**Kick-off: single-seat electric multicopter for hire**

A flight-experience firm wants single-seat electric multicopters that it can rent by the session. Its customers have a day's training, so the craft will land hard, be climbed on carelessly and fly many short trips a day. We plan 100 craft a year.

What it must do:
- Carry pilots from 60 to 113 kg.
- Cruise for 18 minutes with a 60 kg pilot, and hover for 8 minutes with the heaviest, both counted to empty batteries.
- Come down under control with the heaviest pilot after any one motor, controller or battery fails.
- Take landings under power at 1 m/s without damage.
- Bear the heaviest pilot's full weight on one foothold.
- Hold him at 9 g forward, and guard his head if the craft tips over.
- Carry a whole-craft rescue parachute. The type that the firm's insurer accepts weighs 5 kg and is rated for 250 kg.

Limits:
- Empty mass for the ultralight class: 115 kg, parachute not counted.
- Landing pads: 4.2 x 4.2 m, with everything turning.
- Hangar door: 2.1 m high.
- Trailer bed: 3.0 x 1.7 m. Parts may come off for the road.
- The firm's chargers give 100 V. Charging must not mean lifting batteries out.
- It lives outdoors by day, in sun and the odd shower.

Works cost should stay under 40,000 euros. The firm's own mechanics must be able to replace bent parts.

We are a light-aircraft works with a machine shop, a composites room, welding, sheet metal and printing. Foundries, moulders, extruders, forges, finishers and electronics houses supply us.

---

**What the loads come to**

The class allows 115 kg, or 120 kg with the parachute. My itemised estimate is higher, about 131 kg, so I size everything for 131 + 113 = 244 kg. That is 2,394 N in hover, or about 600 N at each of four corners. For manoeuvres I allow 1,120 N a corner.

The pilot adds two cases: 1.1 kN on one foothold, and 113 x 9.81 x 9 = 10 kN on the harness.

**Losing a rotor on a 4.2 m pad**

Four single rotors are lightest, but losing one loses the craft. Eight rotors on eight arms survive a failure. With 1,422 mm propellers, though, their axes need a ring of 711 / sin 22.5° = 1,858 mm radius, so the craft spans 5.1 m.

I therefore stack eight propellers in four coaxial pairs. The axes stand 2,050 mm apart across and 2,261 mm along, which gives 3.47 x 3.68 m over the tips. The lower rotor works in the upper one's wake, and that costs power. The front tips pass the nose skin by about 45 mm, so a larger propeller would need wider arms.

**Torque at each shaft**

I estimate 23 N m at 2,000 rpm for the upper rotor in hover and 20 N m at 2,220 rpm for the lower, about 4.7 kW each. A bought outrunner rated at 28 N m and 48 N m peak drives the propeller directly. A smaller, faster motor would need a reducer, and hire craft don't need eight more things to wear.

At 0.251 N m per ampere the peak takes 191 A, and the controllers give 200 A. Two sealed 6004 bearings hold the shaft both ways, because the lower motor hangs upside down.

If one rotor stops, its partner needs an estimated 38 N m, or 151 A. That is above the motor's steady 120 A, so it is for landing only.

**Two beams straight across**

Four arms in an X would each bring about 1 kN m into the hull at its own root. A tube running right across lets the two sides balance each other, so the hull carries lift and differences.

The worst section is at the rear posts: 1,120 N x 898 mm = 1,006 N m. On a 50 x 2.5 tube (4,220 mm³) that is 238 MPa. 6061-T6 yields near 276 MPa, so beams and arms are 7075-T6, near 500 MPa.

For the trailer, each arm plugs into its beam on a sleeve, with a cross bolt and a collar. Dowels placed differently front and rear stop front and rear arms from being swapped.

**A cage that a welder can mend**

A carbon hull would be lighter, but its moulds and hand work don't suit 100 craft at this cost, and a cracked one goes back to the factory. I choose square 6061-T6 tube, sawn and TIG-welded in a jig, under thin sheet, mostly 0.4 mm.

Welding softens this alloy. Where the beam posts are bent most, the lower bolt therefore bears directly on a 4 mm wall, and only the upper bolt has a welded bush.

The lap belt goes to the longerons. Struts share the shoulder straps' pull among three cross tubes. Four legs and a cap form the roll pyramid behind the pilot's head, and the mast on top ends at 1.86 m, under the hangar door.

**Springs without dampers**

Rigid legs would send every bad landing into the welds. Two bent arches of 35 x 3 tube in 7075-T6 act as springs, with no weld in them. Each rides in two milled forks, on bolts that slide 6 mm as it flattens.

I estimate that they sink 14 mm under the loaded craft. A 1 m/s landing with lift still on then gives 1 / √(9.81 x 0.014) = 2.7 g.

The skids are separate bolted tubes, the parts most often changed. The foothold is a 20 mm bar of 7075-T6. With the heaviest pilot at its very tip, 165 mm from the arch, it sees 1,109 x 165 / 785 = 233 MPa even without the boss that stiffens its root. A hasty step can double that to 466 MPa, too near the alloy's 500 to pass until the boss's share is worked out. A 16 mm bar would see 1,109 x 165 / 402 = 455 MPa from a careful step, and yield under a hasty one.

**Eight batteries, two channels**

One large battery would be a single point of failure. Each motor gets its own 10 Ah pack and controller. The packs stand low on both sides of the pilot, behind screwed covers with holes for the 100 V charge plugs.

Upper rotors form one channel and lower rotors the other, each with its own interlock board and stop loop. The stop button, key and parachute handle each open both loops.

Phase leads run along the aft side of each arm under three ties. Signal cables pass through hangers under the sills. A lid keeps rain off the boards.

**Letting the parachute out**

The canister aims out through the back of the pyramid. To throw off the whole cover, the rocket would have to tear out six screws. The cover is ASA, slit so that a hatch hangs by four small tabs, which the rocket breaks. Four bridle legs run to anchors behind and ahead of the centre of mass.

**Making a hundred a year**

Tube is sawn or bent, sheet is laser-cut and folded, and fittings are milled or turned. None of these needs a mould or a press tool of its own. The dome is printed, since a hundred a year would not repay a mould. Flat profiles and straight folds follow from this, and so does the faceted hull. Motors, controllers, packs, propellers, parachute and controls are bought.

**Building and servicing it**

1. Bolt up the landing gear, weld and coat the cage, and set it on the forks.
2. Fit floor, trays and equipment shelves, then the beams, parachute, dome and side skins.
3. Plug in the arms with their motors, and lay most cables while the hull is open.
4. Fit packs, covers and seat, then the nose deck, cowl and bellies.
5. Put the propellers on last.

Nose deck, bellies, battery covers and parachute cover are screwed into rivet nuts for service.

**Check against the brief**

- Empty mass, 115 kg: **missed**. It is about 126 kg without the parachute, before arms and beams are widened. Closing the gap with smaller packs would take 11 of their 38 kg, and about a quarter of the flight time. That leaves 7.4 minutes of hover and about 14 of cruise, both too short, so the firm must choose: shorter flights or a heavier class?
- Hover, 8 minutes: to be tested. 10 Ah at an estimated 61 A gives 9.8 minutes, but the shaft power assumes efficient coaxial pairs.
- Cruise, 18 minutes at 60 kg: to be tested. The 7.1 kWh allow an average of 24 kW. Hover at that weight takes about 43 x (191 / 244)^1.5 = 30 kW, so the saving in forward flight must be calculated.
- One drive failed: to be tested. Torque and current are within peak, but heating is unproven: the time that motor and pack bear 151 A must be compared with the longest descent.
- Landing at 1 m/s: to be tested. Harder landings: missed. The cage's welds are expected to yield near 3 g, before the arches at 4.8 g. That is the wrong order for a hire craft. The arches need a thinner wall, worked out with the forks' slide and the foothold's hole, so that they survive 1 m/s but bend before the welds yield.
- Foothold: to be tested, also with a hasty step. The bar stays below yield with a careful load at its tip, but its bonded seat is unproven. So is the arch around the bar's 20.2 mm hole, and a thinner wall will make it weaker there.
- 9 g restraint and tip-over: to be tested. The line from the pyramid's cap to the nose passes about 0.94 m above the cushion at the head, and tall men sit that high: the pyramid's height needs working out first.
- Parachute: missed for the handle, to be tested for the rest. The estimated 244 kg leaves only 6 kg under its 250 kg rating, and the wider arms and beams take some of that, so the first craft must be weighed. The hatch, the anchors and the handle's pull, estimated at 260 N, need trials too. Many pilots can't pull that with one hand: the handle needs a lever, at the cost of a longer stroke. Its ratio and stroke have to be worked out with the room for the hand beside the sill.
- Pad: met, 3.47 x 3.68 m of 4.2 x 4.2. Door: met, 1.86 m of 2.1.
- Trailer: met for the craft with its arms off, about 1.43 x 2.64 m on a bed of 1.7 x 3.0. The motor leads must first be unplugged inside the hull, which is slow.
- Charging at 100 V in place: met, 24 cells x 4.2 V = 100.8 V. Replacing a pack means taking the seat out.
- Sun and showers: to be tested. Motors and controller fans are open and need a rain rating; the packs' heat in the sun is still to be estimated.
- Repair: met for skids, arches and arms, which are bolted. A bent foothold is bonded in, and changed with the front arch. Missed for the cage, which needs a welder. Would the firm call one in, if we send sawn tubes?
- Many short trips a day: not shown. Beams, welds and arches need a fatigue calculation before release.
- Cost: not costed. Quotes and hours must still be set against the 40,000 euros. Welded tube, folded sheet, eight like drives and a printed dome serve it.

One more risk: I expect the arms to twist at about 35 Hz, and hover is 33 to 37 Hz. The propellers are bought balanced, and the first craft gets a tap test. Chipped blades lose their balance, so arms and beams need a wider tube with fittings to match, which costs mass. It must twist well above 53 Hz, the drives' top speed of 3,200 rpm. The model below doesn't have these tubes yet, nor the new arches and handle, and all three hold up its release.

design.py (build123d, millimetres) builds the pieces and their assembly, and ends with product, the parts list, where each made piece names the folder of its shop programs. Its other words: bodies: what moves as one, the first standing still; joins: how the copies of a body hold; joints: a tree, each at 0 in the pose drawn; holds_by: the pair that keeps a setting, or hand, or load; cables: drawn only; order: each copy with the way it comes from, and how far; show: about six seconds of the product at work; carries: the load of its use; yearly: how many are made in a year; spec: the ratings, loads, sizes and flows of such a product; drives: what moves each axis; tools: tool points with their payload; balances: it walks, flies, swims or balances. Part 1 of 4:

FILE: design.py
"""Single-seat electric multicopter with eight propellers in four coaxial pairs. x to starboard, y forward, z up."""

import math
from itertools import pairwise

from build123d import *


# Hull: stations along y, half widths, heights
NOSE, SHOULDER, HIP, STEP, TAIL = 1280, 580, -440, -1190, -1355
HALF, NOSE_HALF, TAIL_HALF = 375, 200, 118
BELLY_Z, SILL_Z, TOP_Z, CHIN_Z, NOSE_Z, STEP_Z, TAIL_Z = 580, 990, 1250, 800, 945, 1015, 1190
SKIN_END = -1010  # behind it the tail is open at both sides
PYRAMID_FRONT, PYRAMID_REAR, APEX_REAR, APEX_HALF, APEX_Z, COVER_Z = -485, -1075, -555, 95, 1650, 1575
COWL_HALF, COWL_Z, COWL_FOOT, COWL_BROW, COWL_EAVE, COWL_HEEL = 280, 1222, 437, 312, 127, -62
DECK_END = 560  # the nose deck ends here, under the cowl's apron

# Stock
TUBE, LIGHT, WALL, HEAVY_WALL, POST_WALL, ROLL_WALL, CORNER, VENT = 25, 20, 1.5, 3, 4, 2.5, 2, 3  # square cage tubes
SKIN, THIN, PLATE, STOUT, LAP, EASE, SHEET_CORNER = 0.4, 0.6, 1.0, 1.5, 22, 2, 2
RIVET_D, RIVET_HOLE, RIVET_HEAD = 3.2, 3.4, 6.7  # the holes are 3.3 once coated
NUT_D, NUT_HOLE, NUT_HEAD, NUT_THREAD = 6, 6.2, 7.2, (4, 8.5)  # flush M4 rivet nuts hold the covers that come off for service
BUSH_D, BUSH_WALL, BUSH_HOLE = 14, 2.5, 14  # welded through a cage tube where a bolt passes and ground flush
M3_HOLE, M4_HOLE, M6_HOLE, M8_HOLE = 3.4, 4.5, 6.6, 9
M6_CLOSE, M8_CLOSE = 6.2, 8.2  # for bolts in shear

# Rotors
ROTOR_X, FRONT_Y, FRONT_Z, REAR_Y, REAR_Z = 1025, 1103, 874, -1158, 1170
PROP_R, HUB_L, HUB_W, HUB_T, PROP_BORE, PROP_CIRCLE = 711, 124, 58, 14, 15, 40
# Blade sections: radius, leading edge ahead and up, chord, twist, thickness
BLADE = [(56, 27, 7, 54, 0, 11), (80, 28, 8, 57, 3, 11), (120, 36, 12, 82, 15, 12), (180, 48, 15, 122, 21, 12), (250, 50, 14, 126, 17, 11),
         (350, 46, 11, 112, 13, 9), (470, 39, 8, 92, 10, 7), (590, 29, 5, 68, 9, 5), (675, 18, 3, 45, 8, 3.5), (PROP_R, 5, 1, 20, 7, 2)]
PROP_PLATE_D, PROP_PLATE_T, PROP_PILOT, PILOT_PLAY = 58, 5, 3, 0.1
MOTOR_D, MOTOR_H, MOTOR_CIRCLE, MOTOR_PILOT, MOTOR_BASE_T = 130, 78, 84, 48, 11
STATOR_D, STATOR_Z, STACK, SLOTS, POLES, HUB_D, SHAFT_D = 112, 17, 38, 24, 28, 54, 20
BEARING_D, BEARING_W, BEARING_Z = 42, 12, (8, 48)  # two sealed 6004
LEAD_OUT, HALL_OUT, LEAD_PITCH = 42, 56, 9  # where the leads leave the motor's base

# Beams, arms and their fittings
ARM_D, ARM_WALL, ARM_TIP, FRONT_JOINT, REAR_JOINT = 50, 2.5, 90, 469, 377
SLEEVE_L, SLEEVE_BORE, SLEEVE_PLAY, SLEEVE_LEAD, SOCKET_D, SOCKET_L, SLEEVE_BOLT = 160, 40, 0.08, 1, 45.5, 80.5, 45
COLLAR_W, COLLAR_WALL, EAR_T, EAR_R, COLLAR_BOLT, COLLAR_FILLET, SPLIT = 28, 6, 12, 53, 42, 5.5, 0.5
PIN_D, PIN_L, PIN_X, PIN_IN, PIN_SEAT, PIN_HOLE, KEY_HOLE = 4, 10, 7, 4, 3.98, 4.1, 4.5  # dowels key the tubes
KEYS = {FRONT_JOINT: COLLAR_W / 2 - PIN_X, REAR_JOINT: COLLAR_W / 2 + PIN_X}  # from a beam's end to its collar's dowel
SADDLE_T, SADDLE_R, BOW_POST_X, STERN_POST_X = 32, 52, 185, 127
MOUNT_Z, FLANGE_D, FLANGE_T, STEM_D, STEM_BORE, CHEEK_Z, PILOT_DEPTH, STEM_FILLET = 57, 98, 6, 68, 34, 42, 2.5, 2
CLAMP_X, CLAMP_Z, CLAMP_SEAT, CLAMP_SINK, NOTCH_W, NOTCH_X, BREAK = 23, 33, 14, 11, 30, 37, 0.5
TIES = {FRONT_JOINT: (545, 715, 865), REAR_JOINT: (480, 675, 865)}

# Landing gear
TRACK, SKID_D, SKID_WALL, SKID_BEND = 688, 35, 1.5, 175
SKID_FRONT, SKID_REAR, TOE_L, TOE_ANGLE, HEEL_L, HEEL_ANGLE = 905, -889, 240, 36, 235, 16
ARCH_D, ARCH_WALL, ARCH_H, ARCH_R, ARCH_ANGLE, ARCH_TRIM = 35, 3, 598, 510, 78, 8  # the arches are the gear's springs, and have no weld
FRONT_ARCH, REAR_ARCH = (338, 19), (-668, 29)  # station of the feet, forward rake
GUSSET_T, GUSSET_EDGE, GUSSET_FLARE, SKID_BOLTS, LEG_BOLTS, TIE_EYE, TIE_EYE_D = 2.5, 10, 60, (-25, 85), (55, 130), (88, 44), 8
PEG_D, PEG_L, PEG_TURN = 20, 165, 65  # the step stands where the arch has turned so far from its crown
BOSS_D, BOSS_TIP, BOSS_L, BOSS_NECK, BOSS_BACK, BOSS_BORE, BOSS_NOTCH = 32, 26, 40, 6, 12, 20.2, 35.5
FORK_GAP, FORK_CHEEK, FORK_END, FORK_THROAT, FORK_FLARE, FORK_SLIDE = 35.5, 7, 14, 11.5, 8, 6  # an arch slides so far in each fork as it flattens
GEAR_BOLT_YS, GEAR_THREAD, GEAR_DRILL = {FRONT_ARCH: (478, 542), REAR_ARCH: (-400, -345)}, 18, 22
# A post's aft and forward wing: station of its tip, thickness there, and where it leaves the cheek
POST_WINGS = {FRONT_ARCH: ((466, 12, 23), (578, 6, 15)), REAR_ARCH: ((-438, 6, 35), (-322, 6, 35))}

# Pyramid head
CAP_T, CAP_FRONT, CAP_REAR = 3, -425, -562
DOME_Y, DOME_W, DOME_H, DOME_CORNER, DOME_CROWN, DOME_WALL, DOME_GAP, DOME_DRAFT = -495, 165, 93, 48, 34, 2, 19, 5
DOME_LEGS, DOME_LEG_D = (38, 40), 11
MAST_Y, MAST_LEAN, MAST_L = 38, 13, 97
HANGING_AERIAL, SIDE_AERIAL = (-86, -440), (-578, 1555)
CAMERA_Y = 1075

# Cockpit and equipment
SEAT_HALF, SEAT_FRONT, SEAT_REAR, SEAT_BOLT_X, SEAT_CROSSES, CUSHION_HALF, CUSHION_T, BACK_T = 215, 110, -300, 200, (-270, 35), 185, 70, 45
STRAP_W, STRAP_T, SHOULDER_X, LAP_Y, LAP_PLATE_T, BELT_Y = 45, 2, 75, -302, 3, -245
PACK, PACK_X, PACK_PITCH, PACK_PLAY, PACK_STRAP_W, PACK_GRIP, MAT = (96, 180, 160), 299, 184, 0.4, 25, (56, 90, 30), (12, 730, 2)
BAY_X, BAY_Z, BAY_ENDS, BAY_FOOT, BAY_LIP = 238, 796, (-198, 553), 20, 14
ESC, ESC_XS, FRONT_ESC_Y, REAR_ESC_Y, FRONT_SHELF_Z, REAR_SHELF_Z, SHELF_HALF = (62, 130, 34), (34, 102), 940, -965, 835, 1065, 150
FOOT_Y, FOOT_HALF, FOOT_TOP = 805, 190, 955
BOARD, BOARD_X, BOARD_Y, BOARD_LIFT, BOARD_HOLES, BOARD_T = (124, 130), 68, -515, 10, (56, 59), 1.6
PILLAR_L, PILLAR_STUD, LID_EAVE, LID_SKIRT = 70, 6, 10, 10
COMPUTER, COMPUTER_AT = (50, 85, 28), (35, -665)
CONVERTER, CONVERTER_AT = (55, 90, 28), (110, -665)
RESERVE, RESERVE_Y = (105, 45, 35), -750
RANGER, RANGER_Y = (56, 36, 30), -228
CAMERA, NAVIGATOR, DISPLAY = (40, 42, 38), (56, 70, 45), (160, 100, 20)
STICK_AT, STICK_HOLES, STICK_BORE, STICK_PIVOT = (248, 80), 21, 42, 14  # the grip's middle is 350 ahead of the back cushion and 245 above the seat's
HAND_GAP = 180  # the sill's lip stops beside the joystick and the parachute's handle, to leave room for the hand
CONSOLE_Z, CONSOLE_X, CONSOLE_W, CONSOLE_L, CONSOLE_T, ARMREST, ARMREST_Y = 836, 220, 60, 72, 4, (42, 130, 80), -100
FLOOR_TUBES, BRACKET_YS, PACK_STOP_Z = (-150, 210, 390), (-390, -150), 690
CHUTE_Y, CHUTE_D, CHUTE_H, CHUTE_BOLTS, CHUTE_BASE = -780, 185, 215, (35, 180), (46, -40)
HATCH_ZS, HATCH_INSET, HATCH_SLIT, HATCH_TAB, BRIDLE_Z, BRIDLE_HOLE = (1275, 1535), 24, 1.2, 1.5, 1300, 16
BRIDLE_D, BRIDLE_X, BRIDLE_Y = 6, 328, 533
ANCHOR_W, ANCHOR_T, ANCHOR_REACH, ANCHOR_RISE, ANCHOR_EYE = 25, 3.5, 15, 19, 12  # the eye's middle lies so far beside and above the bolt's seat
DASH_Y, DASH_TILT, DASH_H, STOP_X, KEY_X, SWITCH_HOLE = 190, 15, 125, -165, 165, 22.3
POWER_D, SIGNAL_D, LOOP_D = 8, 4, 3  # thin-wall lead of 25 mm2 copper-clad aluminium, shielded signal cable, two-core cable
BOWDEN_D, BOWDEN_R = 5, 75  # the parachute's release cable and its smallest bend
BEAM_WINDOW, TRIM_L, HANGER, HANGER_XS = (84, 68, 28), 520, (70, 30, 12), (314, 303, 141)  # hangers under the sill, at the hip and on the shelves

BOW, STERN = FRONT_Y + SADDLE_T, REAR_Y + SADDLE_T  # the faces of the posts that carry the beams
FLOOR_Z = BELLY_Z + TUBE + PLATE
PACK_YS = [SHOULDER - LIGHT - PACK_PITCH * (3.5 - row) for row in range(4)]
UP, FORE, RIGHT, SIDES = Vector(0, 0, 1), Vector(0, 1, 0), Vector(1, 0, 0), (1, -1)
STANDING, HANGING = (Align.CENTER, Align.CENTER, Align.MIN), (Align.CENTER, Align.CENTER, Align.MAX)


# ---------------------------------------------------------------- planes
def sin(degrees):
    return math.sin(math.radians(degrees))


def cos(degrees):
    return math.cos(math.radians(degrees))


def tan(degrees):
    return math.tan(math.radians(degrees))


def plane(point, normal):
    """The plane through a point; its x axis lies level."""
    normal = Vector(normal).normalized()
    return Plane(Vector(point), x_dir=RIGHT if abs(normal.X) < 1e-9 else UP.cross(normal), z_dir=normal)


def on(point, normal):
    return Location(plane(point, normal))


def at_x(x, way=1):
    return plane((x, 0, 0), RIGHT * way)


def at_y(y, way=1):
    return plane((0, y, 0), FORE * way)


def at_z(z, way=1):
    return plane((0, 0, z), UP * way)


def slope(a, b):
    """The plane across the craft through two points (y, z); it faces down if b lies ahead of a."""
    return plane((0, *a), (0, b[1] - a[1], a[0] - b[0]))


def taper(a, b):
    """The upright plane through two points (x, y); it faces to starboard if b lies ahead of a."""
    return plane((*a, 0), (b[1] - a[1], a[0] - b[0], 0))


def meet(p, q, r):
    """The point that three planes share."""
    a, b, c = p.z_dir, q.z_dir, r.z_dir
    return (b.cross(c) * a.dot(p.origin) + c.cross(a) * b.dot(q.origin) + a.cross(b) * c.dot(r.origin)) / a.dot(b.cross(c))


def height(point, over):
    return (Vector(point) - over.origin).dot(over.z_dir)


def same(p, q):
    return p.z_dir.cross(q.z_dir).length < 1e-9 and abs(height(q.origin, p)) < 1e-6


def port(thing):
    """A point, direction or plane mirrored to the left side."""
    return plane(port(thing.origin), port(thing.z_dir)) if isinstance(thing, Plane) else Vector(-thing.X, thing.Y, thing.Z)


def spread(count, first, last):
    return [first + (last - first) * k / (count - 1) for k in range(count)]


def spot(place, *point):
    """Where a point of a placed piece lies."""
    return (place * Location(point)).position


CENTRE = at_x(0)
SIDE_MID, SIDE_NOSE, SIDE_TAIL = at_x(HALF), taper((HALF, SHOULDER), (NOSE_HALF, NOSE)), taper((TAIL_HALF, TAIL), (HALF, HIP))
BELLY_MID, BELLY_NOSE, BELLY_TAIL = at_z(BELLY_Z, -1), slope((SHOULDER, BELLY_Z), (NOSE, CHIN_Z)), slope((STEP, STEP_Z), (HIP, BELLY_Z))
DECK_MID, DECK_NOSE, DECK_TOP = at_z(SILL_Z), slope((NOSE, NOSE_Z), (SHOULDER, SILL_Z)), at_z(TOP_Z)
DECK_TAIL, TAIL_UNDER = slope((STERN, TOP_Z), (TAIL, TAIL_Z)), slope((TAIL, TAIL_Z), (STEP, STEP_Z))
APEX = at_z(APEX_Z)
PEAK_FRONT, PEAK_REAR = at_y(PYRAMID_FRONT), slope((APEX_REAR, APEX_Z), (PYRAMID_REAR, TOP_Z))
PEAK_SIDE = plane((HALF, HIP, TOP_Z), Vector(HALF - TAIL_HALF, HIP - TAIL, 0).cross(Vector(APEX_HALF - HALF, PYRAMID_FRONT - HIP, APEX_Z - TOP_Z)))


# ---------------------------------------------------------------- sawn tubes and folded sheets
class Member:
    """What tubes and sheets share: a copy's name, a place, holes, and a twin on the left side."""

    def __init__(self, name, thickness, frame):
        self.name, self.copy, self.t, self.frame, self.holes, self.left = name, f"{name}-1", thickness, frame, [], self
        self.place = Location(frame)

    def paired(self, handed=True):
        self.left = self.mirrored()
        self.copy, self.left.copy = (f"{self.name} right-1", f"{self.name} left-1") if handed else (f"{self.name}-1", f"{self.name}-2")
        return self


class Bar(Member):
    """A square tube with one side in the plane face and one corner on the plane edge, sawn off at the planes start and end."""

    def __init__(self, name, size, face, edge, start, end, wall=WALL):
        corner, normal = meet(face, edge, start), face.z_dir
        self.size, self.planes = size, (face, edge, start, end)
        self.face, self.rim = face, plane(corner, edge.z_dir - normal * edge.z_dir.dot(normal))
        self.inner, self.back = -face.offset(-size), -self.rim.offset(-size)
        a, b = (meet(face.offset(-size / 2), self.rim.offset(-size / 2), cut) for cut in (start, end))
        super().__init__(name, wall, Plane(a, x_dir=normal, z_dir=b - a))
        self.length = (b - a).length
        tilts = [self.frame.to_local_coords(a + cut.z_dir) for cut in (start, end)]
        self.cuts = [tilt / tilt.Z for tilt in tilts]

    def mirrored(self):
        return Bar(self.name, self.size, *map(port, self.planes), self.t)

    def point(self, side, where):
        """The middle of one side, so far from the start, or where it crosses a plane."""
        along = where if not isinstance(where, Plane) else -height(self.frame.origin + side.z_dir * self.size / 2, where) / where.z_dir.dot(self.frame.z_dir)
        return self.frame.origin + self.frame.z_dir * along + side.z_dir * self.size / 2

    def drill(self, point, normal, diameter, through=False, sink=0):
        self.holes.append((point, normal, diameter, self.size + 2 if through else self.t + 3, sink))

    def laid_as(self, other):
        """The place at which this piece lies where an equal tube does."""
        turned = any((a - b).length > 1e-6 for a, b in zip(self.cuts, other.cuts))
        return other.place * Rot(0, 0, 180 * turned)


def cross(name, size, face, y, side, rail=TUBE, wall=WALL):
    """A tube across the hull under a plane, between the rails of both sides."""
    middle = meet(CENTRE, face, at_y(y))
    ahead = RIGHT.cross(face.z_dir)
    return Bar(name, size, face, plane(middle + ahead * size / 2, ahead), port(side.offset(-rail)), side.offset(-rail), wall)


def sawn(bar):
    with BuildPart() as tube:
        with BuildSketch(Plane.XY.offset(-2 * bar.size)):
            RectangleRounded(bar.size, bar.size, CORNER)
            bore = bar.size - 2 * bar.t
            if bar.t < CORNER:
                RectangleRounded(bore, bore, CORNER - bar.t, mode=Mode.SUBTRACT)
            else:
                Rectangle(bore, bore, mode=Mode.SUBTRACT)
        extrude(amount=bar.length + 4 * bar.size)
        split(bisect_by=Plane((0, 0, 0), z_dir=bar.cuts[0]))
        split(bisect_by=Plane((0, 0, bar.length), z_dir=-bar.cuts[1]))
        for point, normal, diameter, depth, sink in bar.holes:
            with Locations(bar.place.inverse() * on(point, normal)):
                if sink:
                    CounterSinkHole(diameter / 2, sink / 2, depth, 90)
                else:
                    Hole(diameter / 2, depth)
    return tube.part


class Sheet(Member):
    """Facets (plane, bounding planes in turn), with the metal on the side that each plane faces. A later facet folds from the facet that is its first bound."""

    def __init__(self, name, thickness, *facets):
        self.facets, self.radius, self.folds, self.slits = facets, thickness, [], []
        bounds, held = [list(facet[1:]) for facet in facets], [set() for _ in facets]
        for child, (leaf, root, *_) in list(enumerate(facets))[1:]:
            parent = next(k for k, facet in enumerate(facets) if same(facet[0], root))
            base, edge = facets[parent][0], next(k for k, bound in enumerate(facets[parent][1:]) if same(bound, leaf))
            up = sum(height(p, base) for p in self.corners(leaf, facets[child][1:])) > 0
            reach = self.radius + thickness if up else -self.radius
            angle = base.z_dir.get_angle(leaf.z_dir)
            bounds[parent][edge], bounds[child][0] = leaf.offset(reach * (1 - cos(angle))), base.offset(reach * (1 - cos(angle)))
            held[parent].add(edge)
            held[child].add(0)
            self.folds.append({"parent": parent, "child": child, "edge": edge, "angle": angle, "up": up, "reach": reach})
        self.outlines = [self.corners(facet[0], around) for facet, around in zip(facets, bounds)]
        self.free = [[p for k, p in enumerate(outline) if not {k, (k - 1) % len(outline)} & fixed] for outline, fixed in zip(self.outlines, held)]
        for fold in self.folds:
            base, leaf, outline = facets[fold["parent"]][0], facets[fold["child"]][0], self.outlines[fold["parent"]]
            fold["way"] = way = base.z_dir.cross(leaf.z_dir).normalized()
            spans = [sorted(p.dot(way) for p in ends) for ends in ((outline * 2)[fold["edge"]:fold["edge"] + 2], self.outlines[fold["child"]][:2])]
            start = outline[fold["edge"]]
            fold["ends"] = [start + way * (s - start.dot(way)) for s in (max(spans[0][0], spans[1][0]), min(spans[0][1], spans[1][1]))]
        super().__init__(name, thickness, plane(sum(self.outlines[0], Vector()) / len(self.outlines[0]), facets[0][0].z_dir))

    @staticmethod
    def corners(surface, bounds):
        return [meet(surface, bounds[k - 1], bounds[k]) for k in range(len(bounds))]

    def mirrored(self):
        return Sheet(self.name, self.t, *(tuple(map(port, facet)) for facet in self.facets))

    def drill(self, point, normal, diameter):
        self.window(point, normal, diameter, diameter, diameter / 2)

    def window(self, point, normal, width, depth, radius):
        self.holes.append((Vector(point), Vector(normal), width, depth, radius))

    def surface(self, k):
        return self.frame if k == 0 else plane(self.outlines[k][0], self.facets[k][0].z_dir)


def facet_sketch(sheet, k):
    """One flat facet with its holes and windows, in its own plane."""
    surface = sheet.surface(k)
    with BuildSketch() as facet:
        with BuildLine():
            Polyline(*(tuple(surface.to_local_coords(p))[:2] for p in sheet.outlines[k]), close=True)
        make_face()
        free = [surface.to_local_coords(p) for p in sheet.free[k]]
        if free:
            fillet([v for v in facet.vertices() if any((v.center() - p).length < 1e-4 for p in free)], SHEET_CORNER)
        for point, normal, width, depth, radius in sheet.holes:
            if normal.cross(surface.z_dir).length < 1e-6 and abs(height(point, surface)) < 6:
                with Locations(tuple(surface.to_local_coords(point))[:2]):
                    if width == depth == 2 * radius:
                        Circle(radius, mode=Mode.SUBTRACT)
                    else:
                        RectangleRounded(width, depth, radius, mode=Mode.SUBTRACT)
        for ends in sheet.slits if k == 0 else []:
            a, b = (tuple(surface.to_local_coords(p))[:2] for p in ends)
            SlotCenterPoint((Vector(a) + Vector(b)) / 2, b, HATCH_SLIT, mode=Mode.SUBTRACT)
    return facet.sketch


def folded(sheet):
    home = sheet.place.inverse()
    facets = [(home * Location(sheet.surface(k)), facet_sketch(sheet, k)) for k in range(len(sheet.facets))]
    with BuildPart() as part:
        for k, (place, sketch) in enumerate(facets):
            if k:
                fold = sheet.folds[k - 1]
                (a, b), out = fold["ends"], sheet.facets[fold["parent"]][0].z_dir
                section = Face(Wire.make_polygon([spot(home, *p) for p in (a, b, b + out * sheet.t, a + out * sheet.t)]))
                centre = spot(home, *(a + out * fold["reach"]))
                revolve(section, Axis(centre, spot(home, *b) - spot(home, *a)), fold["angle"])
            extrude(place * sketch, amount=sheet.t, dir=Plane(place).z_dir)
    return part.part


def flanges(base, side, start, end, width=LAP):
    """Two like flanges, on a side plane and on its mirror image."""
    right = (side, base, start, base.offset(-width), end)
    return right, tuple(map(port, right))


RIVETS, COVER_SCREWS, BUSHES = [], [], []


def each_hand(point, normal, layers):
    """A fastening on each side of the craft, or one on its centre line."""
    return [(point, normal, layers), (port(point), port(normal), [layer.left for layer in layers])][:1 + (abs(point.X) > 1)]


def rivet(point, normal, *layers):
    """The layers run from the head inward, and the point lies on the innermost one's near face."""
    for p, n, stack in each_hand(point, normal, layers):
        for layer in stack:
            layer.drill(p, n, RIVET_HOLE)
        RIVETS.append({"place": on(p + n * sum(layer.t for layer in stack[:-1]), n), "normal": n, "grip": round(sum(layer.t for layer in stack), 1), "layers": [layer.copy for layer in stack]})


def rivet_row(bar, side, stations, *sheets):
    for where in stations:
        rivet(bar.point(side, where), side.z_dir, *sheets, bar)


def screw_row(bar, side, stations, *sheets):
    """M4 screws through the sheets into rivet nuts in the tube."""
    for where in stations:
        for p, n, (tube, *stack) in each_hand(bar.point(side, where), side.z_dir, (bar, *sheets)):
            tube.drill(p, n, NUT_HOLE, sink=NUT_HEAD)
            for sheet in stack:
                sheet.drill(p, n, M4_HOLE)
            COVER_SCREWS.append({"nut": on(p, n), "place": on(p + n * sum(sheet.t for sheet in stack), n), "normal": n, "cover": stack[0].copy, "in": tube.copy})


def bushes(bar, side, *stations):
    """Crush bushes through a tube on each side of the craft; gives the places of their mouths."""
    places = []
    for where in stations:
        point = bar.point(side, where)
        for tube, p, n in ((bar, point, side.z_dir), (bar.left, port(point), port(side.z_dir))):
            tube.drill(p, n, BUSH_HOLE, through=True)
            BUSHES.append({"place": on(p, n), "normal": n, "in": tube.copy})
            places.append(on(p, n))
    return places


def beam_bolts(post, z):
    """The mouths of a beam's bolt holes in both its posts. The upper bolt has a bush; the lower one, where a post is bent most and must not be welded, bears on its thick wall."""
    lower, normal = post.point(post.rim, at_z(z - COLLAR_BOLT)), post.rim.z_dir
    post.drill(lower, normal, M8_HOLE, through=True)
    return [on(lower, normal), on(port(lower), normal), *bushes(post, post.rim, at_z(z + COLLAR_BOLT))]


def xs(*values):
    return [at_x(x) for x in values]


def ys(count, first, last):
    return [at_y(y) for y in spread(count, first, last)]


# ---------------------------------------------------------------- the cage, TIG-welded
HIP_POST = Bar("Hip post", TUBE, SIDE_MID, at_y(HIP, -1), BELLY_MID, DECK_TOP.offset(-TUBE), HEAVY_WALL).paired(handed=False)
SHOULDER_POST = Bar("Shoulder post", TUBE, SIDE_MID, at_y(SHOULDER), BELLY_MID, DECK_MID).paired(handed=False)
LONGERON = Bar("Longeron", TUBE, SIDE_MID, BELLY_MID, HIP_POST.back, SHOULDER_POST.back, HEAVY_WALL).paired(handed=False)
GUNWALE = Bar("Gunwale", TUBE, SIDE_MID, DECK_MID, HIP_POST.back, SHOULDER_POST.back).paired()
BRACE_FEET, BRACE_GAP = (-285, 465), 26  # four braces a side in a zigzag, whose ends stand by the gear's bolts
BRACE_PITCH = (BRACE_FEET[1] - BRACE_FEET[0]) / 4


def side_brace(k):
    a, b = BRACE_FEET[0] + k * BRACE_PITCH, BRACE_FEET[0] + (k + 1) * BRACE_PITCH - BRACE_GAP
    low, high = BELLY_Z + TUBE, SILL_Z - TUBE
    edge = slope((a, high), (b, low)) if k % 2 else -slope((a, low), (b, high))
    return Bar("Side brace", LIGHT, SIDE_MID, edge, LONGERON.back, GUNWALE.back)


BRACES = [bar for k in range(4) for bar in (side_brace(k), side_brace(k).mirrored())]
for brace, twin in zip(BRACES[::2], BRACES[1::2]):
    brace.left = twin
# One bracket serves under the sills, over the loom at the hip, and as the packs' forward stop.
BRACKET_SPOTS = [*((y, SILL_Z, GUNWALE) for y in BRACKET_YS), (HIP + TUBE / 2, BAY_Z + LIGHT, HIP_POST), (SHOULDER - LIGHT / 2, PACK_STOP_Z, SHOULDER_POST)]
BRACKETS = [Bar("Sill bracket", LIGHT, at_z(z), at_y(y + LIGHT / 2), at_x(s * (HALF - TUBE)), at_x(s * (COWL_HALF + 3))) for y, z, _ in BRACKET_SPOTS for s in (1, -1)]
CONSOLE_RAIL = Bar("Console rail", LIGHT, SIDE_MID, at_z(CONSOLE_Z), BRACES[2].back, BRACES[4].rim).paired(handed=False)
CONSOLE_ARMS = [Bar("Console bracket", LIGHT, at_z(CONSOLE_Z), at_y(STICK_AT[1] + k * (CONSOLE_L + LIGHT) / 2 + LIGHT / 2), at_x(s * (HALF - LIGHT)), at_x(s * CONSOLE_X))
                for k in (-1, 1) for s in (1, -1)]

NOSE_RAIL = Bar("Nose rail", TUBE, SIDE_NOSE, BELLY_NOSE, at_y(SHOULDER), at_y(NOSE)).paired()
DECK_RAIL = Bar("Deck rail", LIGHT, SIDE_NOSE, DECK_NOSE, at_y(SHOULDER), at_y(NOSE)).paired()
NOSE_BRACE = Bar("Nose brace", LIGHT, SIDE_NOSE, slope((FRONT_Y, CHIN_Z - 30), (SHOULDER, SILL_Z - 28)), at_y(SHOULDER), NOSE_RAIL.back).paired()
TAIL_RAIL = Bar("Tail rail", TUBE, SIDE_TAIL, BELLY_TAIL, at_y(HIP), at_y(STEP)).paired()
TOP_RAIL = Bar("Top rail", TUBE, SIDE_TAIL, DECK_TOP, at_y(HIP), at_y(STERN + TUBE)).paired()
TAIL_POST = Bar("Tail post", LIGHT, SIDE_TAIL, at_y(SKIN_END, -1), TAIL_RAIL.back, TOP_RAIL.back).paired()
TAIL_BRACE = Bar("Tail brace", LIGHT, SIDE_TAIL, slope((HIP, SILL_Z), (SKIN_END, TOP_Z - TUBE)), at_y(HIP), TAIL_POST.back).paired()
TAIL_STAY = Bar("Tail stay", LIGHT, SIDE_TAIL, at_z(SILL_Z - 26), at_y(HIP), TAIL_POST.back).paired()
ROLL_STRUT = Bar("Roll strut", LIGHT, SIDE_TAIL, slope((HIP - 8, SILL_Z), (PYRAMID_FRONT, TOP_Z - TUBE)), TAIL_BRACE.rim, TOP_RAIL.back).paired()
BOOM_TOP = Bar("Upper boom", LIGHT, SIDE_TAIL, DECK_TAIL, at_y(STERN), TAIL_UNDER).paired()
BOOM_LOW = Bar("Lower boom", LIGHT, SIDE_TAIL, TAIL_UNDER, at_y(STEP), BOOM_TOP.back).paired()
FRONT_LEG = Bar("Front roll leg", LIGHT, PEAK_SIDE, PEAK_FRONT, DECK_TOP, APEX, ROLL_WALL).paired()
REAR_LEG = Bar("Rear roll leg", LIGHT, PEAK_SIDE, PEAK_REAR, DECK_TOP, APEX).paired()

HIP_CROSS = cross("Hip cross tube", TUBE, BELLY_MID, HIP + TUBE / 2, SIDE_MID)
SEAT_REAR_CROSS = cross("Rear seat tube", TUBE, BELLY_MID, SEAT_CROSSES[0], SIDE_MID)
SEAT_FRONT_CROSS = cross("Front seat tube", TUBE, BELLY_MID, SEAT_CROSSES[1], SIDE_MID)
SHOULDER_CROSS = cross("Shoulder cross tube", TUBE, BELLY_MID, SHOULDER - TUBE / 2, SIDE_MID)
FLOOR_CROSSES = [cross("Floor tube", TUBE, BELLY_MID, y, SIDE_MID) for y in FLOOR_TUBES]
DASH_CROSS = cross("Dash cross tube", LIGHT, DECK_MID, SHOULDER - LIGHT / 2, SIDE_MID)
TRAY_CROSS = cross("Tray cross tube", LIGHT, at_z(REAR_SHELF_Z), HIP + LIGHT / 2, SIDE_MID)
HARNESS_CROSS = cross("Harness tube", TUBE, DECK_TOP, HIP + TUBE / 2, SIDE_MID, rail=0)
CHUTE_FRONT = cross("Front parachute tube", TUBE, DECK_TOP, CHUTE_Y + CHUTE_BOLTS[1], SIDE_TAIL)
CHUTE_REAR = cross("Rear parachute tube", TUBE, DECK_TOP, CHUTE_Y - CHUTE_BOLTS[1], SIDE_TAIL)
ROLL_CROSS = cross("Roll cross tube", LIGHT, DECK_TOP, PYRAMID_FRONT - LIGHT / 2, SIDE_TAIL)
# Struts in line with the shoulder straps share their pull among three cross tubes.
STRUT = Bar("Harness strut", LIGHT, DECK_TOP, at_x(SHOULDER_X + LIGHT / 2), at_y(HIP), at_y(PYRAMID_FRONT)).paired(handed=False)
REAR_STRUT = Bar("Rear harness strut", LIGHT, DECK_TOP, STRUT.rim, at_y(PYRAMID_FRONT - LIGHT), at_y(CHUTE_Y + CHUTE_BOLTS[1] + TUBE / 2)).paired(handed=False)
STERN_TOP = cross("Upper stern tube", TUBE, DECK_TOP, STERN + TUBE / 2, SIDE_TAIL, rail=0)
STERN_LOW = cross("Lower stern tube", TUBE, BELLY_TAIL, STERN + TUBE / 2 + TUBE * BELLY_TAIL.z_dir.Y, SIDE_TAIL)
BELLY_CROSS = cross("Belly cross tube", LIGHT, BELLY_TAIL, (HIP + STERN) / 2, SIDE_TAIL)
TIP_CROSS = cross("Tail tip tube", LIGHT, DECK_TAIL, TAIL + 65, SIDE_TAIL, rail=LIGHT)
FOOT_CROSS = cross("Foot cross tube", LIGHT, BELLY_NOSE, SHOULDER + 210, SIDE_NOSE)
BOW_LOW = cross("Lower bow tube", TUBE, BELLY_NOSE, BOW + TUBE / 2 + TUBE * BELLY_NOSE.z_dir.Y, SIDE_NOSE)
BOW_TOP = cross("Upper bow tube", LIGHT, DECK_NOSE, BOW + TUBE / 2 + LIGHT * DECK_NOSE.z_dir.Y, SIDE_NOSE, rail=LIGHT)
BOW_POST = Bar("Bow post", TUBE, at_x(BOW_POST_X + TUBE / 2), at_y(BOW, -1), BOW_LOW.inner, BOW_TOP.inner, POST_WALL).paired(handed=False)
STERN_POST = Bar("Stern post", TUBE, at_x(STERN_POST_X + TUBE / 2), at_y(STERN, -1), STERN_LOW.inner, STERN_TOP.inner, POST_WALL).paired(handed=False)
for bars in (BRACES, BRACKETS, CONSOLE_ARMS, FLOOR_CROSSES):
    for k, bar in enumerate(bars, 1):
        bar.copy = f"{bar.name}-{k}"

GEAR_BOLTS = bushes(LONGERON, LONGERON.back, *(at_y(y) for pair in GEAR_BOLT_YS.values() for y in pair))
BEAM_BOLTS = [*beam_bolts(BOW_POST, FRONT_Z), *beam_bolts(STERN_POST, REAR_Z)]
SEAT_BOLTS = [place for bar in (SEAT_REAR_CROSS, SEAT_FRONT_CROSS) for place in bushes(bar, bar.inner, at_x(SEAT_BOLT_X))]
LAP_BOLTS = bushes(LONGERON, LONGERON.back, at_y(LAP_Y))  # between a gear post and the foot of a brace
SHOULDER_BOLTS = bushes(HARNESS_CROSS, DECK_TOP, at_x(SHOULDER_X))
CHUTE_SEATS = [place for bar in (CHUTE_FRONT, CHUTE_REAR) for place in bushes(bar, DECK_TOP, at_x(CHUTE_BOLTS[0]))]
BRIDLE_BOLTS = [*bushes(HARNESS_CROSS, DECK_TOP, at_x(BRIDLE_X)), *bushes(GUNWALE, DECK_MID, at_y(BRIDLE_Y))]  # behind and ahead of the centre of mass

# ---------------------------------------------------------------- the skin
OVER_NOSE, OVER_TAIL, OVER_PEAK = SIDE_NOSE.offset(SKIN), SIDE_TAIL.offset(SKIN), PEAK_SIDE.offset(SKIN)
SIDE_SKIN = Sheet("Side skin", SKIN,
                  (SIDE_MID, SIDE_TAIL, BELLY_MID.offset(-EASE), SIDE_NOSE, DECK_MID.offset(-EASE), at_y(HIP + TUBE), DECK_TOP),
                  (SIDE_NOSE, SIDE_MID, BELLY_NOSE.offset(-EASE), at_y(NOSE), DECK_NOSE.offset(-EASE)),
                  (SIDE_TAIL, SIDE_MID, DECK_TOP, at_y(SKIN_END), BELLY_TAIL.offset(-EASE))).paired()
NOSE_BELLY = Sheet("Nose belly", SKIN, (BELLY_NOSE, BELLY_MID, OVER_NOSE, at_y(NOSE), port(OVER_NOSE)),
                   (BELLY_MID, BELLY_NOSE, at_x(HALF - 45), at_y(SHOULDER - LAP), at_x(45 - HALF)),
                   *flanges(BELLY_NOSE, OVER_NOSE, at_y(SHOULDER + 15), at_y(NOSE)))
TAIL_BELLY = Sheet("Tail belly", SKIN, (BELLY_TAIL, BELLY_MID, OVER_TAIL, at_y(STEP - 12), port(OVER_TAIL)),
                   (BELLY_MID, BELLY_TAIL, at_x(HALF - 45), at_y(HIP + LAP), at_x(45 - HALF)),
                   *flanges(BELLY_TAIL, OVER_TAIL, at_y(HIP - 15), at_y(STEP + 5)))
TAIL_PANEL = Sheet("Tail panel", SKIN, (TAIL_UNDER, BELLY_TAIL.offset(-EASE), SIDE_TAIL, DECK_TAIL.offset(-EASE), port(SIDE_TAIL)),
                   *flanges(TAIL_UNDER, SIDE_TAIL, at_z(STEP_Z + 35), DECK_TAIL.offset(-LAP - EASE), LIGHT))
TAIL_DECK = Sheet("Tail deck", SKIN, (DECK_TAIL, DECK_TOP, SIDE_TAIL, at_y(TAIL), port(SIDE_TAIL)),
                  (DECK_TOP, DECK_TAIL, at_x(165), at_y(PYRAMID_REAR - 3), at_x(-165)),
                  *flanges(DECK_TAIL, SIDE_TAIL, at_y(STERN - 6), TAIL_UNDER.offset(-6), LIGHT))
NOSE_DECK = Sheet("Nose deck", SKIN, (DECK_NOSE, DECK_MID, OVER_NOSE, at_y(NOSE + 3), port(OVER_NOSE)),
                  (DECK_MID, DECK_NOSE, at_x(HALF), at_y(DECK_END), at_x(-HALF)),
                  *flanges(DECK_NOSE, OVER_NOSE, at_y(SHOULDER + 15), at_y(NOSE), LIGHT))
NOSE_PANEL = Sheet("Nose panel", THIN, (at_y(NOSE + 1), BELLY_NOSE, OVER_NOSE, DECK_NOSE.offset(-1), port(OVER_NOSE)),
                   *flanges(at_y(NOSE + 1), OVER_NOSE, at_z(CHIN_Z + 30), at_z(NOSE_Z - 26)))
COAMING, SILL_FROM, SILL_TO = at_x(COWL_HALF, -1), at_y(HIP + TUBE + 1), at_y(DECK_END - 1)
SILL_LIPS = [(SILL_FROM, at_y(STICK_AT[1] - HAND_GAP / 2)), (at_y(STICK_AT[1] + HAND_GAP / 2), SILL_TO)]
SILL = Sheet("Sill", PLATE, (DECK_MID, COAMING, SILL_FROM, SIDE_MID, SILL_TO),
             *((COAMING, DECK_MID, start, DECK_MID.offset(-10), end) for start, end in SILL_LIPS)).paired()

ROOF, COWL_SIDE, ON_SILL, ON_DECK = at_z(COWL_Z), at_x(COWL_HALF), DECK_MID.offset(PLATE), DECK_MID.offset(SKIN)
COWL_FRONT, COWL_REAR = slope((COWL_FOOT, SILL_Z), (COWL_BROW, COWL_Z)), slope((COWL_EAVE, COWL_Z), (COWL_HEEL, SILL_Z))
COWL_WING = [(COWL_SIDE, ROOF, COWL_FRONT, ON_SILL, COWL_REAR),
             (ON_SILL, COWL_SIDE, at_y(COWL_HEEL + 12), at_x(COWL_HALF + LAP), at_y(COWL_FOOT - LAP)),
             (COWL_REAR, COWL_SIDE, at_z(SILL_Z + 10), at_x(COWL_HALF - 18), at_z(COWL_Z - 8))]
COWL = Sheet("Cowl", THIN, (ROOF, COWL_FRONT, COWL_SIDE, at_y(COWL_EAVE), port(COWL_SIDE)),
             (COWL_FRONT, ROOF, at_x(COWL_HALF - 1), ON_DECK, at_x(1 - COWL_HALF)),
             (ON_DECK, COWL_FRONT, at_x(COWL_HALF - 1), at_y(SHOULDER - EASE), at_x(1 - COWL_HALF)),
             *COWL_WING, *(tuple(map(port, facet)) for facet in COWL_WING))

PEAK_COVER = Sheet("Pyramid side", SKIN, (PEAK_SIDE, at_z(TOP_Z + 3), PEAK_FRONT.offset(-EASE), at_z(COVER_Z), PEAK_REAR.offset(-EASE))).paired()
HEAD_WALL = PEAK_FRONT.offset(5)
HEAD_BOARD = Sheet("Pyramid front", SKIN, (HEAD_WALL, DECK_TOP, OVER_PEAK, at_z(COVER_Z), port(OVER_PEAK)),
                   *flanges(HEAD_WALL, OVER_PEAK, at_z(TOP_Z + 6), at_z(COVER_Z - 3), LAP + 3),
                   (DECK_TOP, HEAD_WALL, at_x(HALF - 15), at_y(HIP - 0.5), at_x(15 - HALF)))  # closes the deck up to the harness tube
CHUTE_COVER = Sheet("Parachute cover", PLATE, (PEAK_REAR, at_z(TOP_Z + 8), OVER_PEAK, at_z(APEX_Z - 4), port(OVER_PEAK)),
                    *flanges(PEAK_REAR, OVER_PEAK, at_z(TOP_Z + 12), at_z(APEX_Z - 30), LIGHT))
# Four slits leave a hatch hanging by a tab at each corner. A tab tears at about 70 N, so the parachute's rocket pushes the hatch out
HATCH_SIDE = PEAK_SIDE.offset(-HATCH_INSET)
HATCH = Sheet.corners(PEAK_REAR, (at_z(HATCH_ZS[0]), HATCH_SIDE, at_z(HATCH_ZS[1]), port(HATCH_SIDE)))
for a, b in pairwise([*HATCH, HATCH[0]]):
    short = (b - a).normalized() * (HATCH_TAB + HATCH_SLIT) * (abs(a.Z - b.Z) > 1)
    CHUTE_COVER.slits.append((a + short, b - short))
BRIDLE_OUT = meet(PEAK_REAR, HATCH_SIDE, at_z(BRIDLE_Z))  # on a slit, so that the bridle comes free with the hatch
for point in (BRIDLE_OUT, port(BRIDLE_OUT)):
    CHUTE_COVER.drill(point, PEAK_REAR.z_dir, BRIDLE_HOLE)

# ---------------------------------------------------------------- sheets inside
FLOOR_HALF, ON_TUBES, FLOOR_ENDS = BAY_X - BAY_FOOT - 1, at_z(FLOOR_Z - PLATE), (at_y(HIP + 3), at_y(SHOULDER - 3))
FLOOR = Sheet("Floor", PLATE, (ON_TUBES, FLOOR_ENDS[0], at_x(FLOOR_HALF), FLOOR_ENDS[1], at_x(-FLOOR_HALF)))
TRAY_WALLS, TRAY_LIP, PACKS_END = (at_x(PACK_X + PACK[0] / 2 + 1.5, -1), at_x(PACK_X - PACK[0] / 2 - 1.5)), 32, PACK_YS[0] - PACK_PITCH / 2
PACK_TRAY = Sheet("Pack tray", PLATE, (ON_TUBES, FLOOR_ENDS[0], TRAY_WALLS[0], FLOOR_ENDS[1], TRAY_WALLS[1]),
                  *((wall, ON_TUBES, at_y(PACKS_END), at_z(FLOOR_Z + TRAY_LIP), FLOOR_ENDS[1]) for wall in TRAY_WALLS)).paired(handed=False)
PAN, STOP_SIDES = at_z(FLOOR_Z), [wall.offset(4) for wall in TRAY_WALLS]
PACK_STOP = Sheet("Pack stop", STOUT, (PAN, at_y(PACKS_END, -1), STOP_SIDES[0], at_y(PACKS_END - LAP), STOP_SIDES[1]),
                  (at_y(PACKS_END, -1), PAN, STOP_SIDES[0], at_z(FLOOR_Z + LAP), STOP_SIDES[1])).paired(handed=False)
# It shuts the packs and their leads off from the pilot.
BAY_WALL, BAY_FROM, BAY_TO = at_x(BAY_X, -1), *map(at_y, BAY_ENDS)
BAY_COVER = Sheet("Bay cover", THIN, (BAY_WALL, ON_TUBES, BAY_FROM, at_z(BAY_Z), BAY_TO),
                  (at_z(BAY_Z), BAY_WALL, BAY_FROM, BRACES[0].inner, BAY_TO),
                  (ON_TUBES, BAY_WALL, BAY_FROM, at_x(BAY_X - BAY_FOOT), BAY_TO),
                  (BRACES[0].inner, at_z(BAY_Z), BAY_FROM, at_z(BAY_Z + BAY_LIP), BAY_TO)).paired()
FOOT_BOARD, SHELF_RAMP, SHELF_SIDES = at_y(FOOT_Y, -1), slope((BOW - 8, CHIN_Z - 20), (FRONT_Y - 5, FRONT_SHELF_Z)), xs(SHELF_HALF, -SHELF_HALF)
FRONT_SHELF = Sheet("Front shelf", PLATE, (at_z(FRONT_SHELF_Z), FOOT_BOARD, SHELF_SIDES[0], SHELF_RAMP, SHELF_SIDES[1]),
                    (FOOT_BOARD, at_z(FRONT_SHELF_Z), at_x(SHELF_HALF - 4), at_z(FRONT_SHELF_Z - LAP), at_x(4 - SHELF_HALF)),
                    (SHELF_RAMP, at_z(FRONT_SHELF_Z), at_x(SHELF_HALF - 4), BOW_LOW.inner, at_x(4 - SHELF_HALF)),
                    (BOW_LOW.inner, SHELF_RAMP, at_x(SHELF_HALF - 4), at_y(BOW + TUBE), at_x(4 - SHELF_HALF)),
                    *flanges(at_z(FRONT_SHELF_Z), SHELF_SIDES[0], at_y(FOOT_Y + 6), at_y(FRONT_Y - 12), 18))
# It takes the heels, and stands between the toes and the front controllers.
HEELS, TOES, FOOT_SIDE = FOOT_CROSS.inner, FOOT_BOARD.offset(PLATE), at_x(FOOT_HALF, -1)
FOOT_PLATE = Sheet("Foot plate", PLATE, (HEELS, PAN, FOOT_SIDE, TOES, port(FOOT_SIDE)),
                   (TOES, HEELS, FOOT_SIDE, at_z(FOOT_TOP), port(FOOT_SIDE)),
                   (PAN, HEELS, at_x(FOOT_HALF - 4), at_y(SHOULDER - LAP), at_x(4 - FOOT_HALF)),
                   *flanges(HEELS, FOOT_SIDE, at_y(SHOULDER + 30), at_y(FOOT_Y - 35), -LAP),
                   *flanges(TOES, FOOT_SIDE, at_z(FLOOR_Z + 100), at_z(FOOT_TOP), -LAP))
SHELF_END = at_y(STERN + TUBE + PLATE, -1)
REAR_SHELF = Sheet("Rear shelf", PLATE, (at_z(REAR_SHELF_Z), at_y(HIP + LIGHT), at_x(SHELF_HALF), SHELF_END, at_x(-SHELF_HALF, -1)),
                   (SHELF_END, at_z(REAR_SHELF_Z), at_x(SHELF_HALF - 4), at_z(REAR_SHELF_Z - 30), at_x(4 - SHELF_HALF)),
                   *flanges(at_z(REAR_SHELF_Z), at_x(SHELF_HALF), at_y(HIP - 5), at_y(STERN + TUBE + 6), 25))
REAR_TOP = REAR_SHELF_Z + PLATE
LID, LID_SIDE = at_z(REAR_TOP + BOARD_LIFT + BOARD_T + PILLAR_L), at_x(BOARD_X + BOARD[0] / 2 + LID_EAVE)
LID_ENDS = [at_y(BOARD_Y + s * (BOARD[1] / 2 + LID_EAVE), s) for s in (1, -1)]
BOARD_LID = Sheet("Board lid", THIN, (LID, LID_ENDS[0], LID_SIDE, LID_ENDS[1], port(LID_SIDE)),  # keeps the rain off both boards; the cables leave under its skirt
                  *flanges(LID, LID_SIDE, *(end.offset(-2) for end in LID_ENDS), LID_SKIRT),
                  *((end, LID, LID_SIDE.offset(-2), LID.offset(-LID_SKIRT), port(LID_SIDE.offset(-2))) for end in LID_ENDS))
SEAT_BACK, SEAT_SIDE = slope((SEAT_REAR, FLOOR_Z), (HIP + TUBE + 3, TOP_Z)), at_x(SEAT_HALF, -1)
SEAT = Sheet("Seat", PLATE, (PAN, SEAT_BACK, SEAT_SIDE, at_y(SEAT_FRONT), port(SEAT_SIDE)),
             (SEAT_BACK, PAN, SEAT_SIDE, DECK_TOP, port(SEAT_SIDE)),
             (DECK_TOP, SEAT_BACK, at_x(SEAT_HALF - 15), at_y(HIP), at_x(15 - SEAT_HALF)),
             *flanges(PAN, SEAT_SIDE, at_y(SEAT_REAR + 85), at_y(SEAT_FRONT), -60),
             *flanges(SEAT_BACK, SEAT_SIDE, at_z(FLOOR_Z + 110), at_z(TOP_Z - 90), -55))
DASH = plane((0, DASH_Y, COWL_Z - 4 - DASH_H / 2), (0, -cos(DASH_TILT), sin(DASH_TILT)))
DASH_EDGES, DASH_SIDE = [plane(DASH.origin + DASH.y_dir * s * DASH_H / 2, DASH.y_dir * s) for s in (1, -1)], at_x(COWL_HALF - STOUT)

DASH_PANEL = Sheet("Instrument panel", STOUT, (DASH, DASH_EDGES[0], DASH_SIDE, DASH_EDGES[1], port(DASH_SIDE)),  # folded all round, against a blow on the stop button
                   *flanges(DASH, DASH_SIDE, *(edge.offset(-3) for edge in DASH_EDGES)),
                   *((edge, DASH, DASH_SIDE.offset(-3), DASH.offset(-18), port(DASH_SIDE.offset(-3))) for edge in DASH_EDGES))
SEAT_RIB = Bar("Seat rib", LIGHT, SEAT_BACK, at_z((FLOOR_Z + TOP_Z) / 2), at_x(5 - SEAT_HALF), at_x(SEAT_HALF - 5))

# ---------------------------------------------------------------- rows of rivets and screws
# Their holes in the cage are drilled after welding, through the holes of the sheets.
for bar in (LONGERON, GUNWALE):
    rivet_row(bar, SIDE_MID, ys(5, HIP + 68, SHOULDER - 70), SIDE_SKIN)
rivet_row(HIP_POST, SIDE_MID, [at_z((BELLY_Z + SILL_Z) / 2), at_z(TOP_Z - 60)], SIDE_SKIN)
rivet_row(SHOULDER_POST, SIDE_MID, [at_z((BELLY_Z + SILL_Z) / 2)], SIDE_SKIN)
rivet_row(TOP_RAIL, SIDE_TAIL, ys(3, HIP - 80, SKIN_END + 40), SIDE_SKIN)
rivet_row(TAIL_POST, SIDE_TAIL, [TAIL_POST.length / 2], SIDE_SKIN)
screw_row(NOSE_RAIL, SIDE_NOSE, ys(4, SHOULDER + 45, NOSE - 35), NOSE_BELLY, SIDE_SKIN)
screw_row(DECK_RAIL, SIDE_NOSE, ys(4, SHOULDER + 45, NOSE - 35), NOSE_DECK, SIDE_SKIN)
screw_row(TAIL_RAIL, SIDE_TAIL, ys(4, HIP - 45, SKIN_END + 30), TAIL_BELLY, SIDE_SKIN)
screw_row(SHOULDER_CROSS, BELLY_MID, xs(0, 260), NOSE_BELLY)
screw_row(FOOT_CROSS, BELLY_NOSE, xs(90), NOSE_BELLY)
screw_row(BOW_LOW, BELLY_NOSE, xs(0), NOSE_BELLY)
screw_row(HIP_CROSS, BELLY_MID, xs(0, 260), TAIL_BELLY)
screw_row(BELLY_CROSS, BELLY_TAIL, xs(90), TAIL_BELLY)
screw_row(STERN_LOW, BELLY_TAIL, xs(70), TAIL_BELLY)
rivet_row(BOOM_LOW, SIDE_TAIL, [60, BOOM_LOW.length - 35], TAIL_PANEL)
rivet_row(BOOM_TOP, SIDE_TAIL, [35, BOOM_TOP.length - 40], TAIL_DECK)
rivet_row(STERN_TOP, DECK_TOP, xs(70), TAIL_DECK)
screw_row(DASH_CROSS, DECK_MID, xs(0, 260), COWL, NOSE_DECK)
screw_row(BOW_TOP, DECK_NOSE, xs(90), NOSE_DECK)
rivet_row(GUNWALE, DECK_MID, ys(4, HIP + 50, BRIDLE_Y - 65), SILL)
rivet_row(FRONT_LEG, PEAK_SIDE, spread(3, 45, FRONT_LEG.length - 125), HEAD_BOARD, PEAK_COVER)
screw_row(REAR_LEG, PEAK_SIDE, spread(3, 65, REAR_LEG.length - 160), CHUTE_COVER, PEAK_COVER)
for z in (CHIN_Z + 45, NOSE_Z - 42):
    rivet(meet(OVER_NOSE, at_y(NOSE - 11), at_z(z)), SIDE_NOSE.z_dir, NOSE_PANEL, SIDE_SKIN)
for y in spread(3, COWL_HEEL + 35, COWL_FOOT - 45):
    rivet(Vector(COWL_HALF + 13, y, SILL_Z + PLATE), UP, COWL, SILL)
for z in (COWL_Z - 30, COWL_Z - DASH_H + 20):
    rivet(meet(COWL_SIDE, DASH.offset(-12), at_z(z)), RIGHT, COWL, DASH_PANEL)
rivet_row(HIP_CROSS, HIP_CROSS.inner, xs(90, FLOOR_HALF - 20), FLOOR)
rivet_row(SHOULDER_CROSS, SHOULDER_CROSS.inner, xs(FLOOR_HALF - 20), FLOOR)
rivet_row(SHOULDER_CROSS, SHOULDER_CROSS.inner, xs(55, FOOT_HALF - 25), FOOT_PLATE, FLOOR)
rivet_row(FOOT_CROSS, HEELS, xs(SHELF_HALF - 10), FOOT_PLATE)
for x in (0, SHELF_HALF - 25):
    rivet(meet(TOES, at_x(x), at_z(FRONT_SHELF_Z - 12)), -FORE, FOOT_PLATE, FRONT_SHELF)
for bar in (HIP_CROSS, SEAT_REAR_CROSS, SEAT_FRONT_CROSS, SHOULDER_CROSS):
    rivet_row(bar, bar.inner, xs(PACK_X - 22, PACK_X + 22), PACK_TRAY)
for x in spread(3, PACK_X - 30, PACK_X + 30):
    rivet(Vector(x, PACKS_END - 14, FLOOR_Z), UP, PACK_STOP, PACK_TRAY)
for bar in FLOOR_CROSSES:
    screw_row(bar, bar.inner, xs(BAY_X - BAY_FOOT / 2 - 1), BAY_COVER)
BAY_SCREW_Z = at_z(BAY_Z + BAY_LIP / 2 + 1)
for bar in BRACES[::2]:
    screw_row(bar, bar.inner, [BAY_SCREW_Z], BAY_COVER)
BRACES[0].drill(BRACES[0].point(SIDE_MID, BAY_SCREW_Z), RIGHT, NUT_HOLE, sink=NUT_HEAD)  # a brace goes in either way round
rivet_row(BOW_LOW, BOW_LOW.inner, xs(SHELF_HALF - 25), FRONT_SHELF)
rivet_row(SEAT_RIB, SEAT_BACK, xs(CUSHION_HALF + 12), SEAT)
rivet_row(TRAY_CROSS, TRAY_CROSS.face, xs(SHELF_HALF - 25), REAR_SHELF)
rivet_row(STERN_POST, STERN_POST.back, [at_z(REAR_SHELF_Z - 18)], REAR_SHELF)
for bar in (BRACES[0], FLOOR_CROSSES[0], NOSE_BRACE, TAIL_BRACE, TAIL_STAY, ROLL_STRUT, ROLL_CROSS, STRUT, REAR_STRUT, CONSOLE_RAIL, HARNESS_CROSS, CHUTE_FRONT, CHUTE_REAR, TIP_CROSS):
    for tube in {bar, bar.left}:  # a vent in each tube that is welded shut
        tube.drill(tube.point(tube.back, tube.length / 2), tube.back.z_dir, VENT)

# ---------------------------------------------------------------- where the equipment sits, and its holes
UNIT_SCREWS = []


def screwed(copy, place, sheet, holes):
    """A bought unit on a sheet, held from behind by M4 screws; gives its place."""
    for x, y in holes:
        screw = place * Pos(x, y, -sheet.t) * Rot(180, 0, 0)
        sheet.drill(screw.position, Plane(screw).z_dir, M4_HOLE)
        UNIT_SCREWS.append({"place": screw, "normal": Plane(screw).z_dir, "unit": copy})
    return place


def feet(size, inset=10):
    """Two tapped holes across a unit's base."""
    return [(k * (size[0] / 2 - inset), k * (size[1] / 2 - inset)) for k in (1, -1)]


CORNERS = [(-1, FRONT_Y, FRONT_Z, FRONT_JOINT), (1, FRONT_Y, FRONT_Z, FRONT_JOINT), (1, REAR_Y, REAR_Z, REAR_JOINT), (-1, REAR_Y, REAR_Z, REAR_JOINT)]
# Rotors: name, corner, 1 above the arm or -1 below it, 1 anticlockwise from above, angle of the blades at rest
ROTORS = [("front left upper", 0, 1, -1, 9), ("front left lower", 0, -1, 1, -12), ("front right upper", 1, 1, 1, 15), ("front right lower", 1, -1, -1, -20),
          ("rear right upper", 2, 1, -1, -48), ("rear right lower", 2, -1, 1, -12), ("rear left upper", 3, 1, 1, 46), ("rear left lower", 3, -1, -1, 6)]
ESCS_AT = [screwed(f"Motor controller-{k}", Pos(CORNERS[corner][0] * ESC_XS[level < 0], FRONT_ESC_Y, FRONT_SHELF_Z + PLATE), FRONT_SHELF, feet(ESC)) if corner < 2 else
           screwed(f"Motor controller-{k}", Pos(CORNERS[corner][0] * ESC_XS[level < 0], REAR_ESC_Y, REAR_TOP) * Rot(0, 0, 180), REAR_SHELF, feet(ESC))
           for k, (_, corner, level, *_) in enumerate(ROTORS, 1)]
PACK_SPOTS = [(s, y) for s in SIDES for y in PACK_YS]
PACKS_AT = [Pos(s * PACK_X, y, FLOOR_Z + MAT[2]) * Rot(0, 0, 90 - 90 * s) for s, y in PACK_SPOTS]
MATS_AT = [Pos(s * PACK_X + k * (PACK[0] / 2 - 10), (PACK_YS[0] + PACK_YS[-1]) / 2, FLOOR_Z) for s in SIDES for k in SIDES]
COMPUTERS_AT = [screwed(f"Flight computer-{k}", Pos(s * COMPUTER_AT[0], COMPUTER_AT[1], REAR_TOP), REAR_SHELF, feet(COMPUTER)) for k, s in enumerate(SIDES, 1)]
CONVERTERS_AT = [screwed(f"Converter-{k}", Pos(s * CONVERTER_AT[0], CONVERTER_AT[1], REAR_TOP), REAR_SHELF, feet(CONVERTER)) for k, s in enumerate(SIDES, 1)]
RESERVE_AT = screwed("Reserve battery-1", Pos(0, RESERVE_Y, REAR_TOP), REAR_SHELF, feet(RESERVE))
RANGERS_AT = [screwed(f"Range sensor-{k}", Pos(s * PACK_X, RANGER_Y, FLOOR_Z), PACK_TRAY if s > 0 else PACK_TRAY.left, feet(RANGER, 7)) for k, s in enumerate(SIDES, 1)]
CAMERA_AT = screwed("Nose camera-1", on(meet(CENTRE, DECK_NOSE.offset(SKIN), at_y(CAMERA_Y)), DECK_NOSE.z_dir), NOSE_DECK, feet(CAMERA, 7))
DISPLAY_AT = screwed("Display-1", Location(DASH.offset(STOUT)), DASH_PANEL, feet(DISPLAY, 15))
STOP_AT, KEY_AT = (Location(DASH.offset(STOUT)) * Pos(x, 0, 0) for x in (STOP_X, KEY_X))
CHANNELS = (1, -1)  # A, on the left of the shelf, serves the upper rotors, and B the lower ones
BOARDS_AT = [Pos(-level * BOARD_X, BOARD_Y, REAR_TOP + BOARD_LIFT) for level in CHANNELS]
STANDOFFS_AT = [Pos(s * (BOARD_X + i * BOARD_HOLES[0]), BOARD_Y + j * BOARD_HOLES[1], REAR_TOP) for i in SIDES for s in SIDES for j in SIDES]
PILLARS_AT = [place * Pos(0, 0, BOARD_LIFT + BOARD_T) for place in STANDOFFS_AT[:4]]
STICK = Pos(*STICK_AT, CONSOLE_Z)
STICK_SCREWS = [(i * STICK_HOLES, j * STICK_HOLES) for i in SIDES for j in SIDES]
HANDLE_AT = Pos(-STICK_AT[0], STICK_AT[1], CONSOLE_Z)
CAP_AT = Pos(0, DOME_Y, APEX_Z)
DOME_AT = CAP_AT * Pos(0, 0, CAP_T)
DOME_FEET = [(i * DOME_LEGS[0], j * DOME_LEGS[1]) for i in SIDES for j in SIDES]
MAST_SEAT = Pos(0, MAST_Y, DOME_GAP + DOME_H - 2.5) * Rot(MAST_LEAN, 0, 0)
MAST_BOSS_T = 9
SIDE_AERIAL_AT = on(meet(OVER_PEAK, at_y(SIDE_AERIAL[0]), at_z(SIDE_AERIAL[1])), PEAK_SIDE.z_dir)
HANGING_AERIAL_AT = Pos(*HANGING_AERIAL, APEX_Z) * Rot(180, 0, 0)
SLOT_Z = 18  # the pack straps hook in here
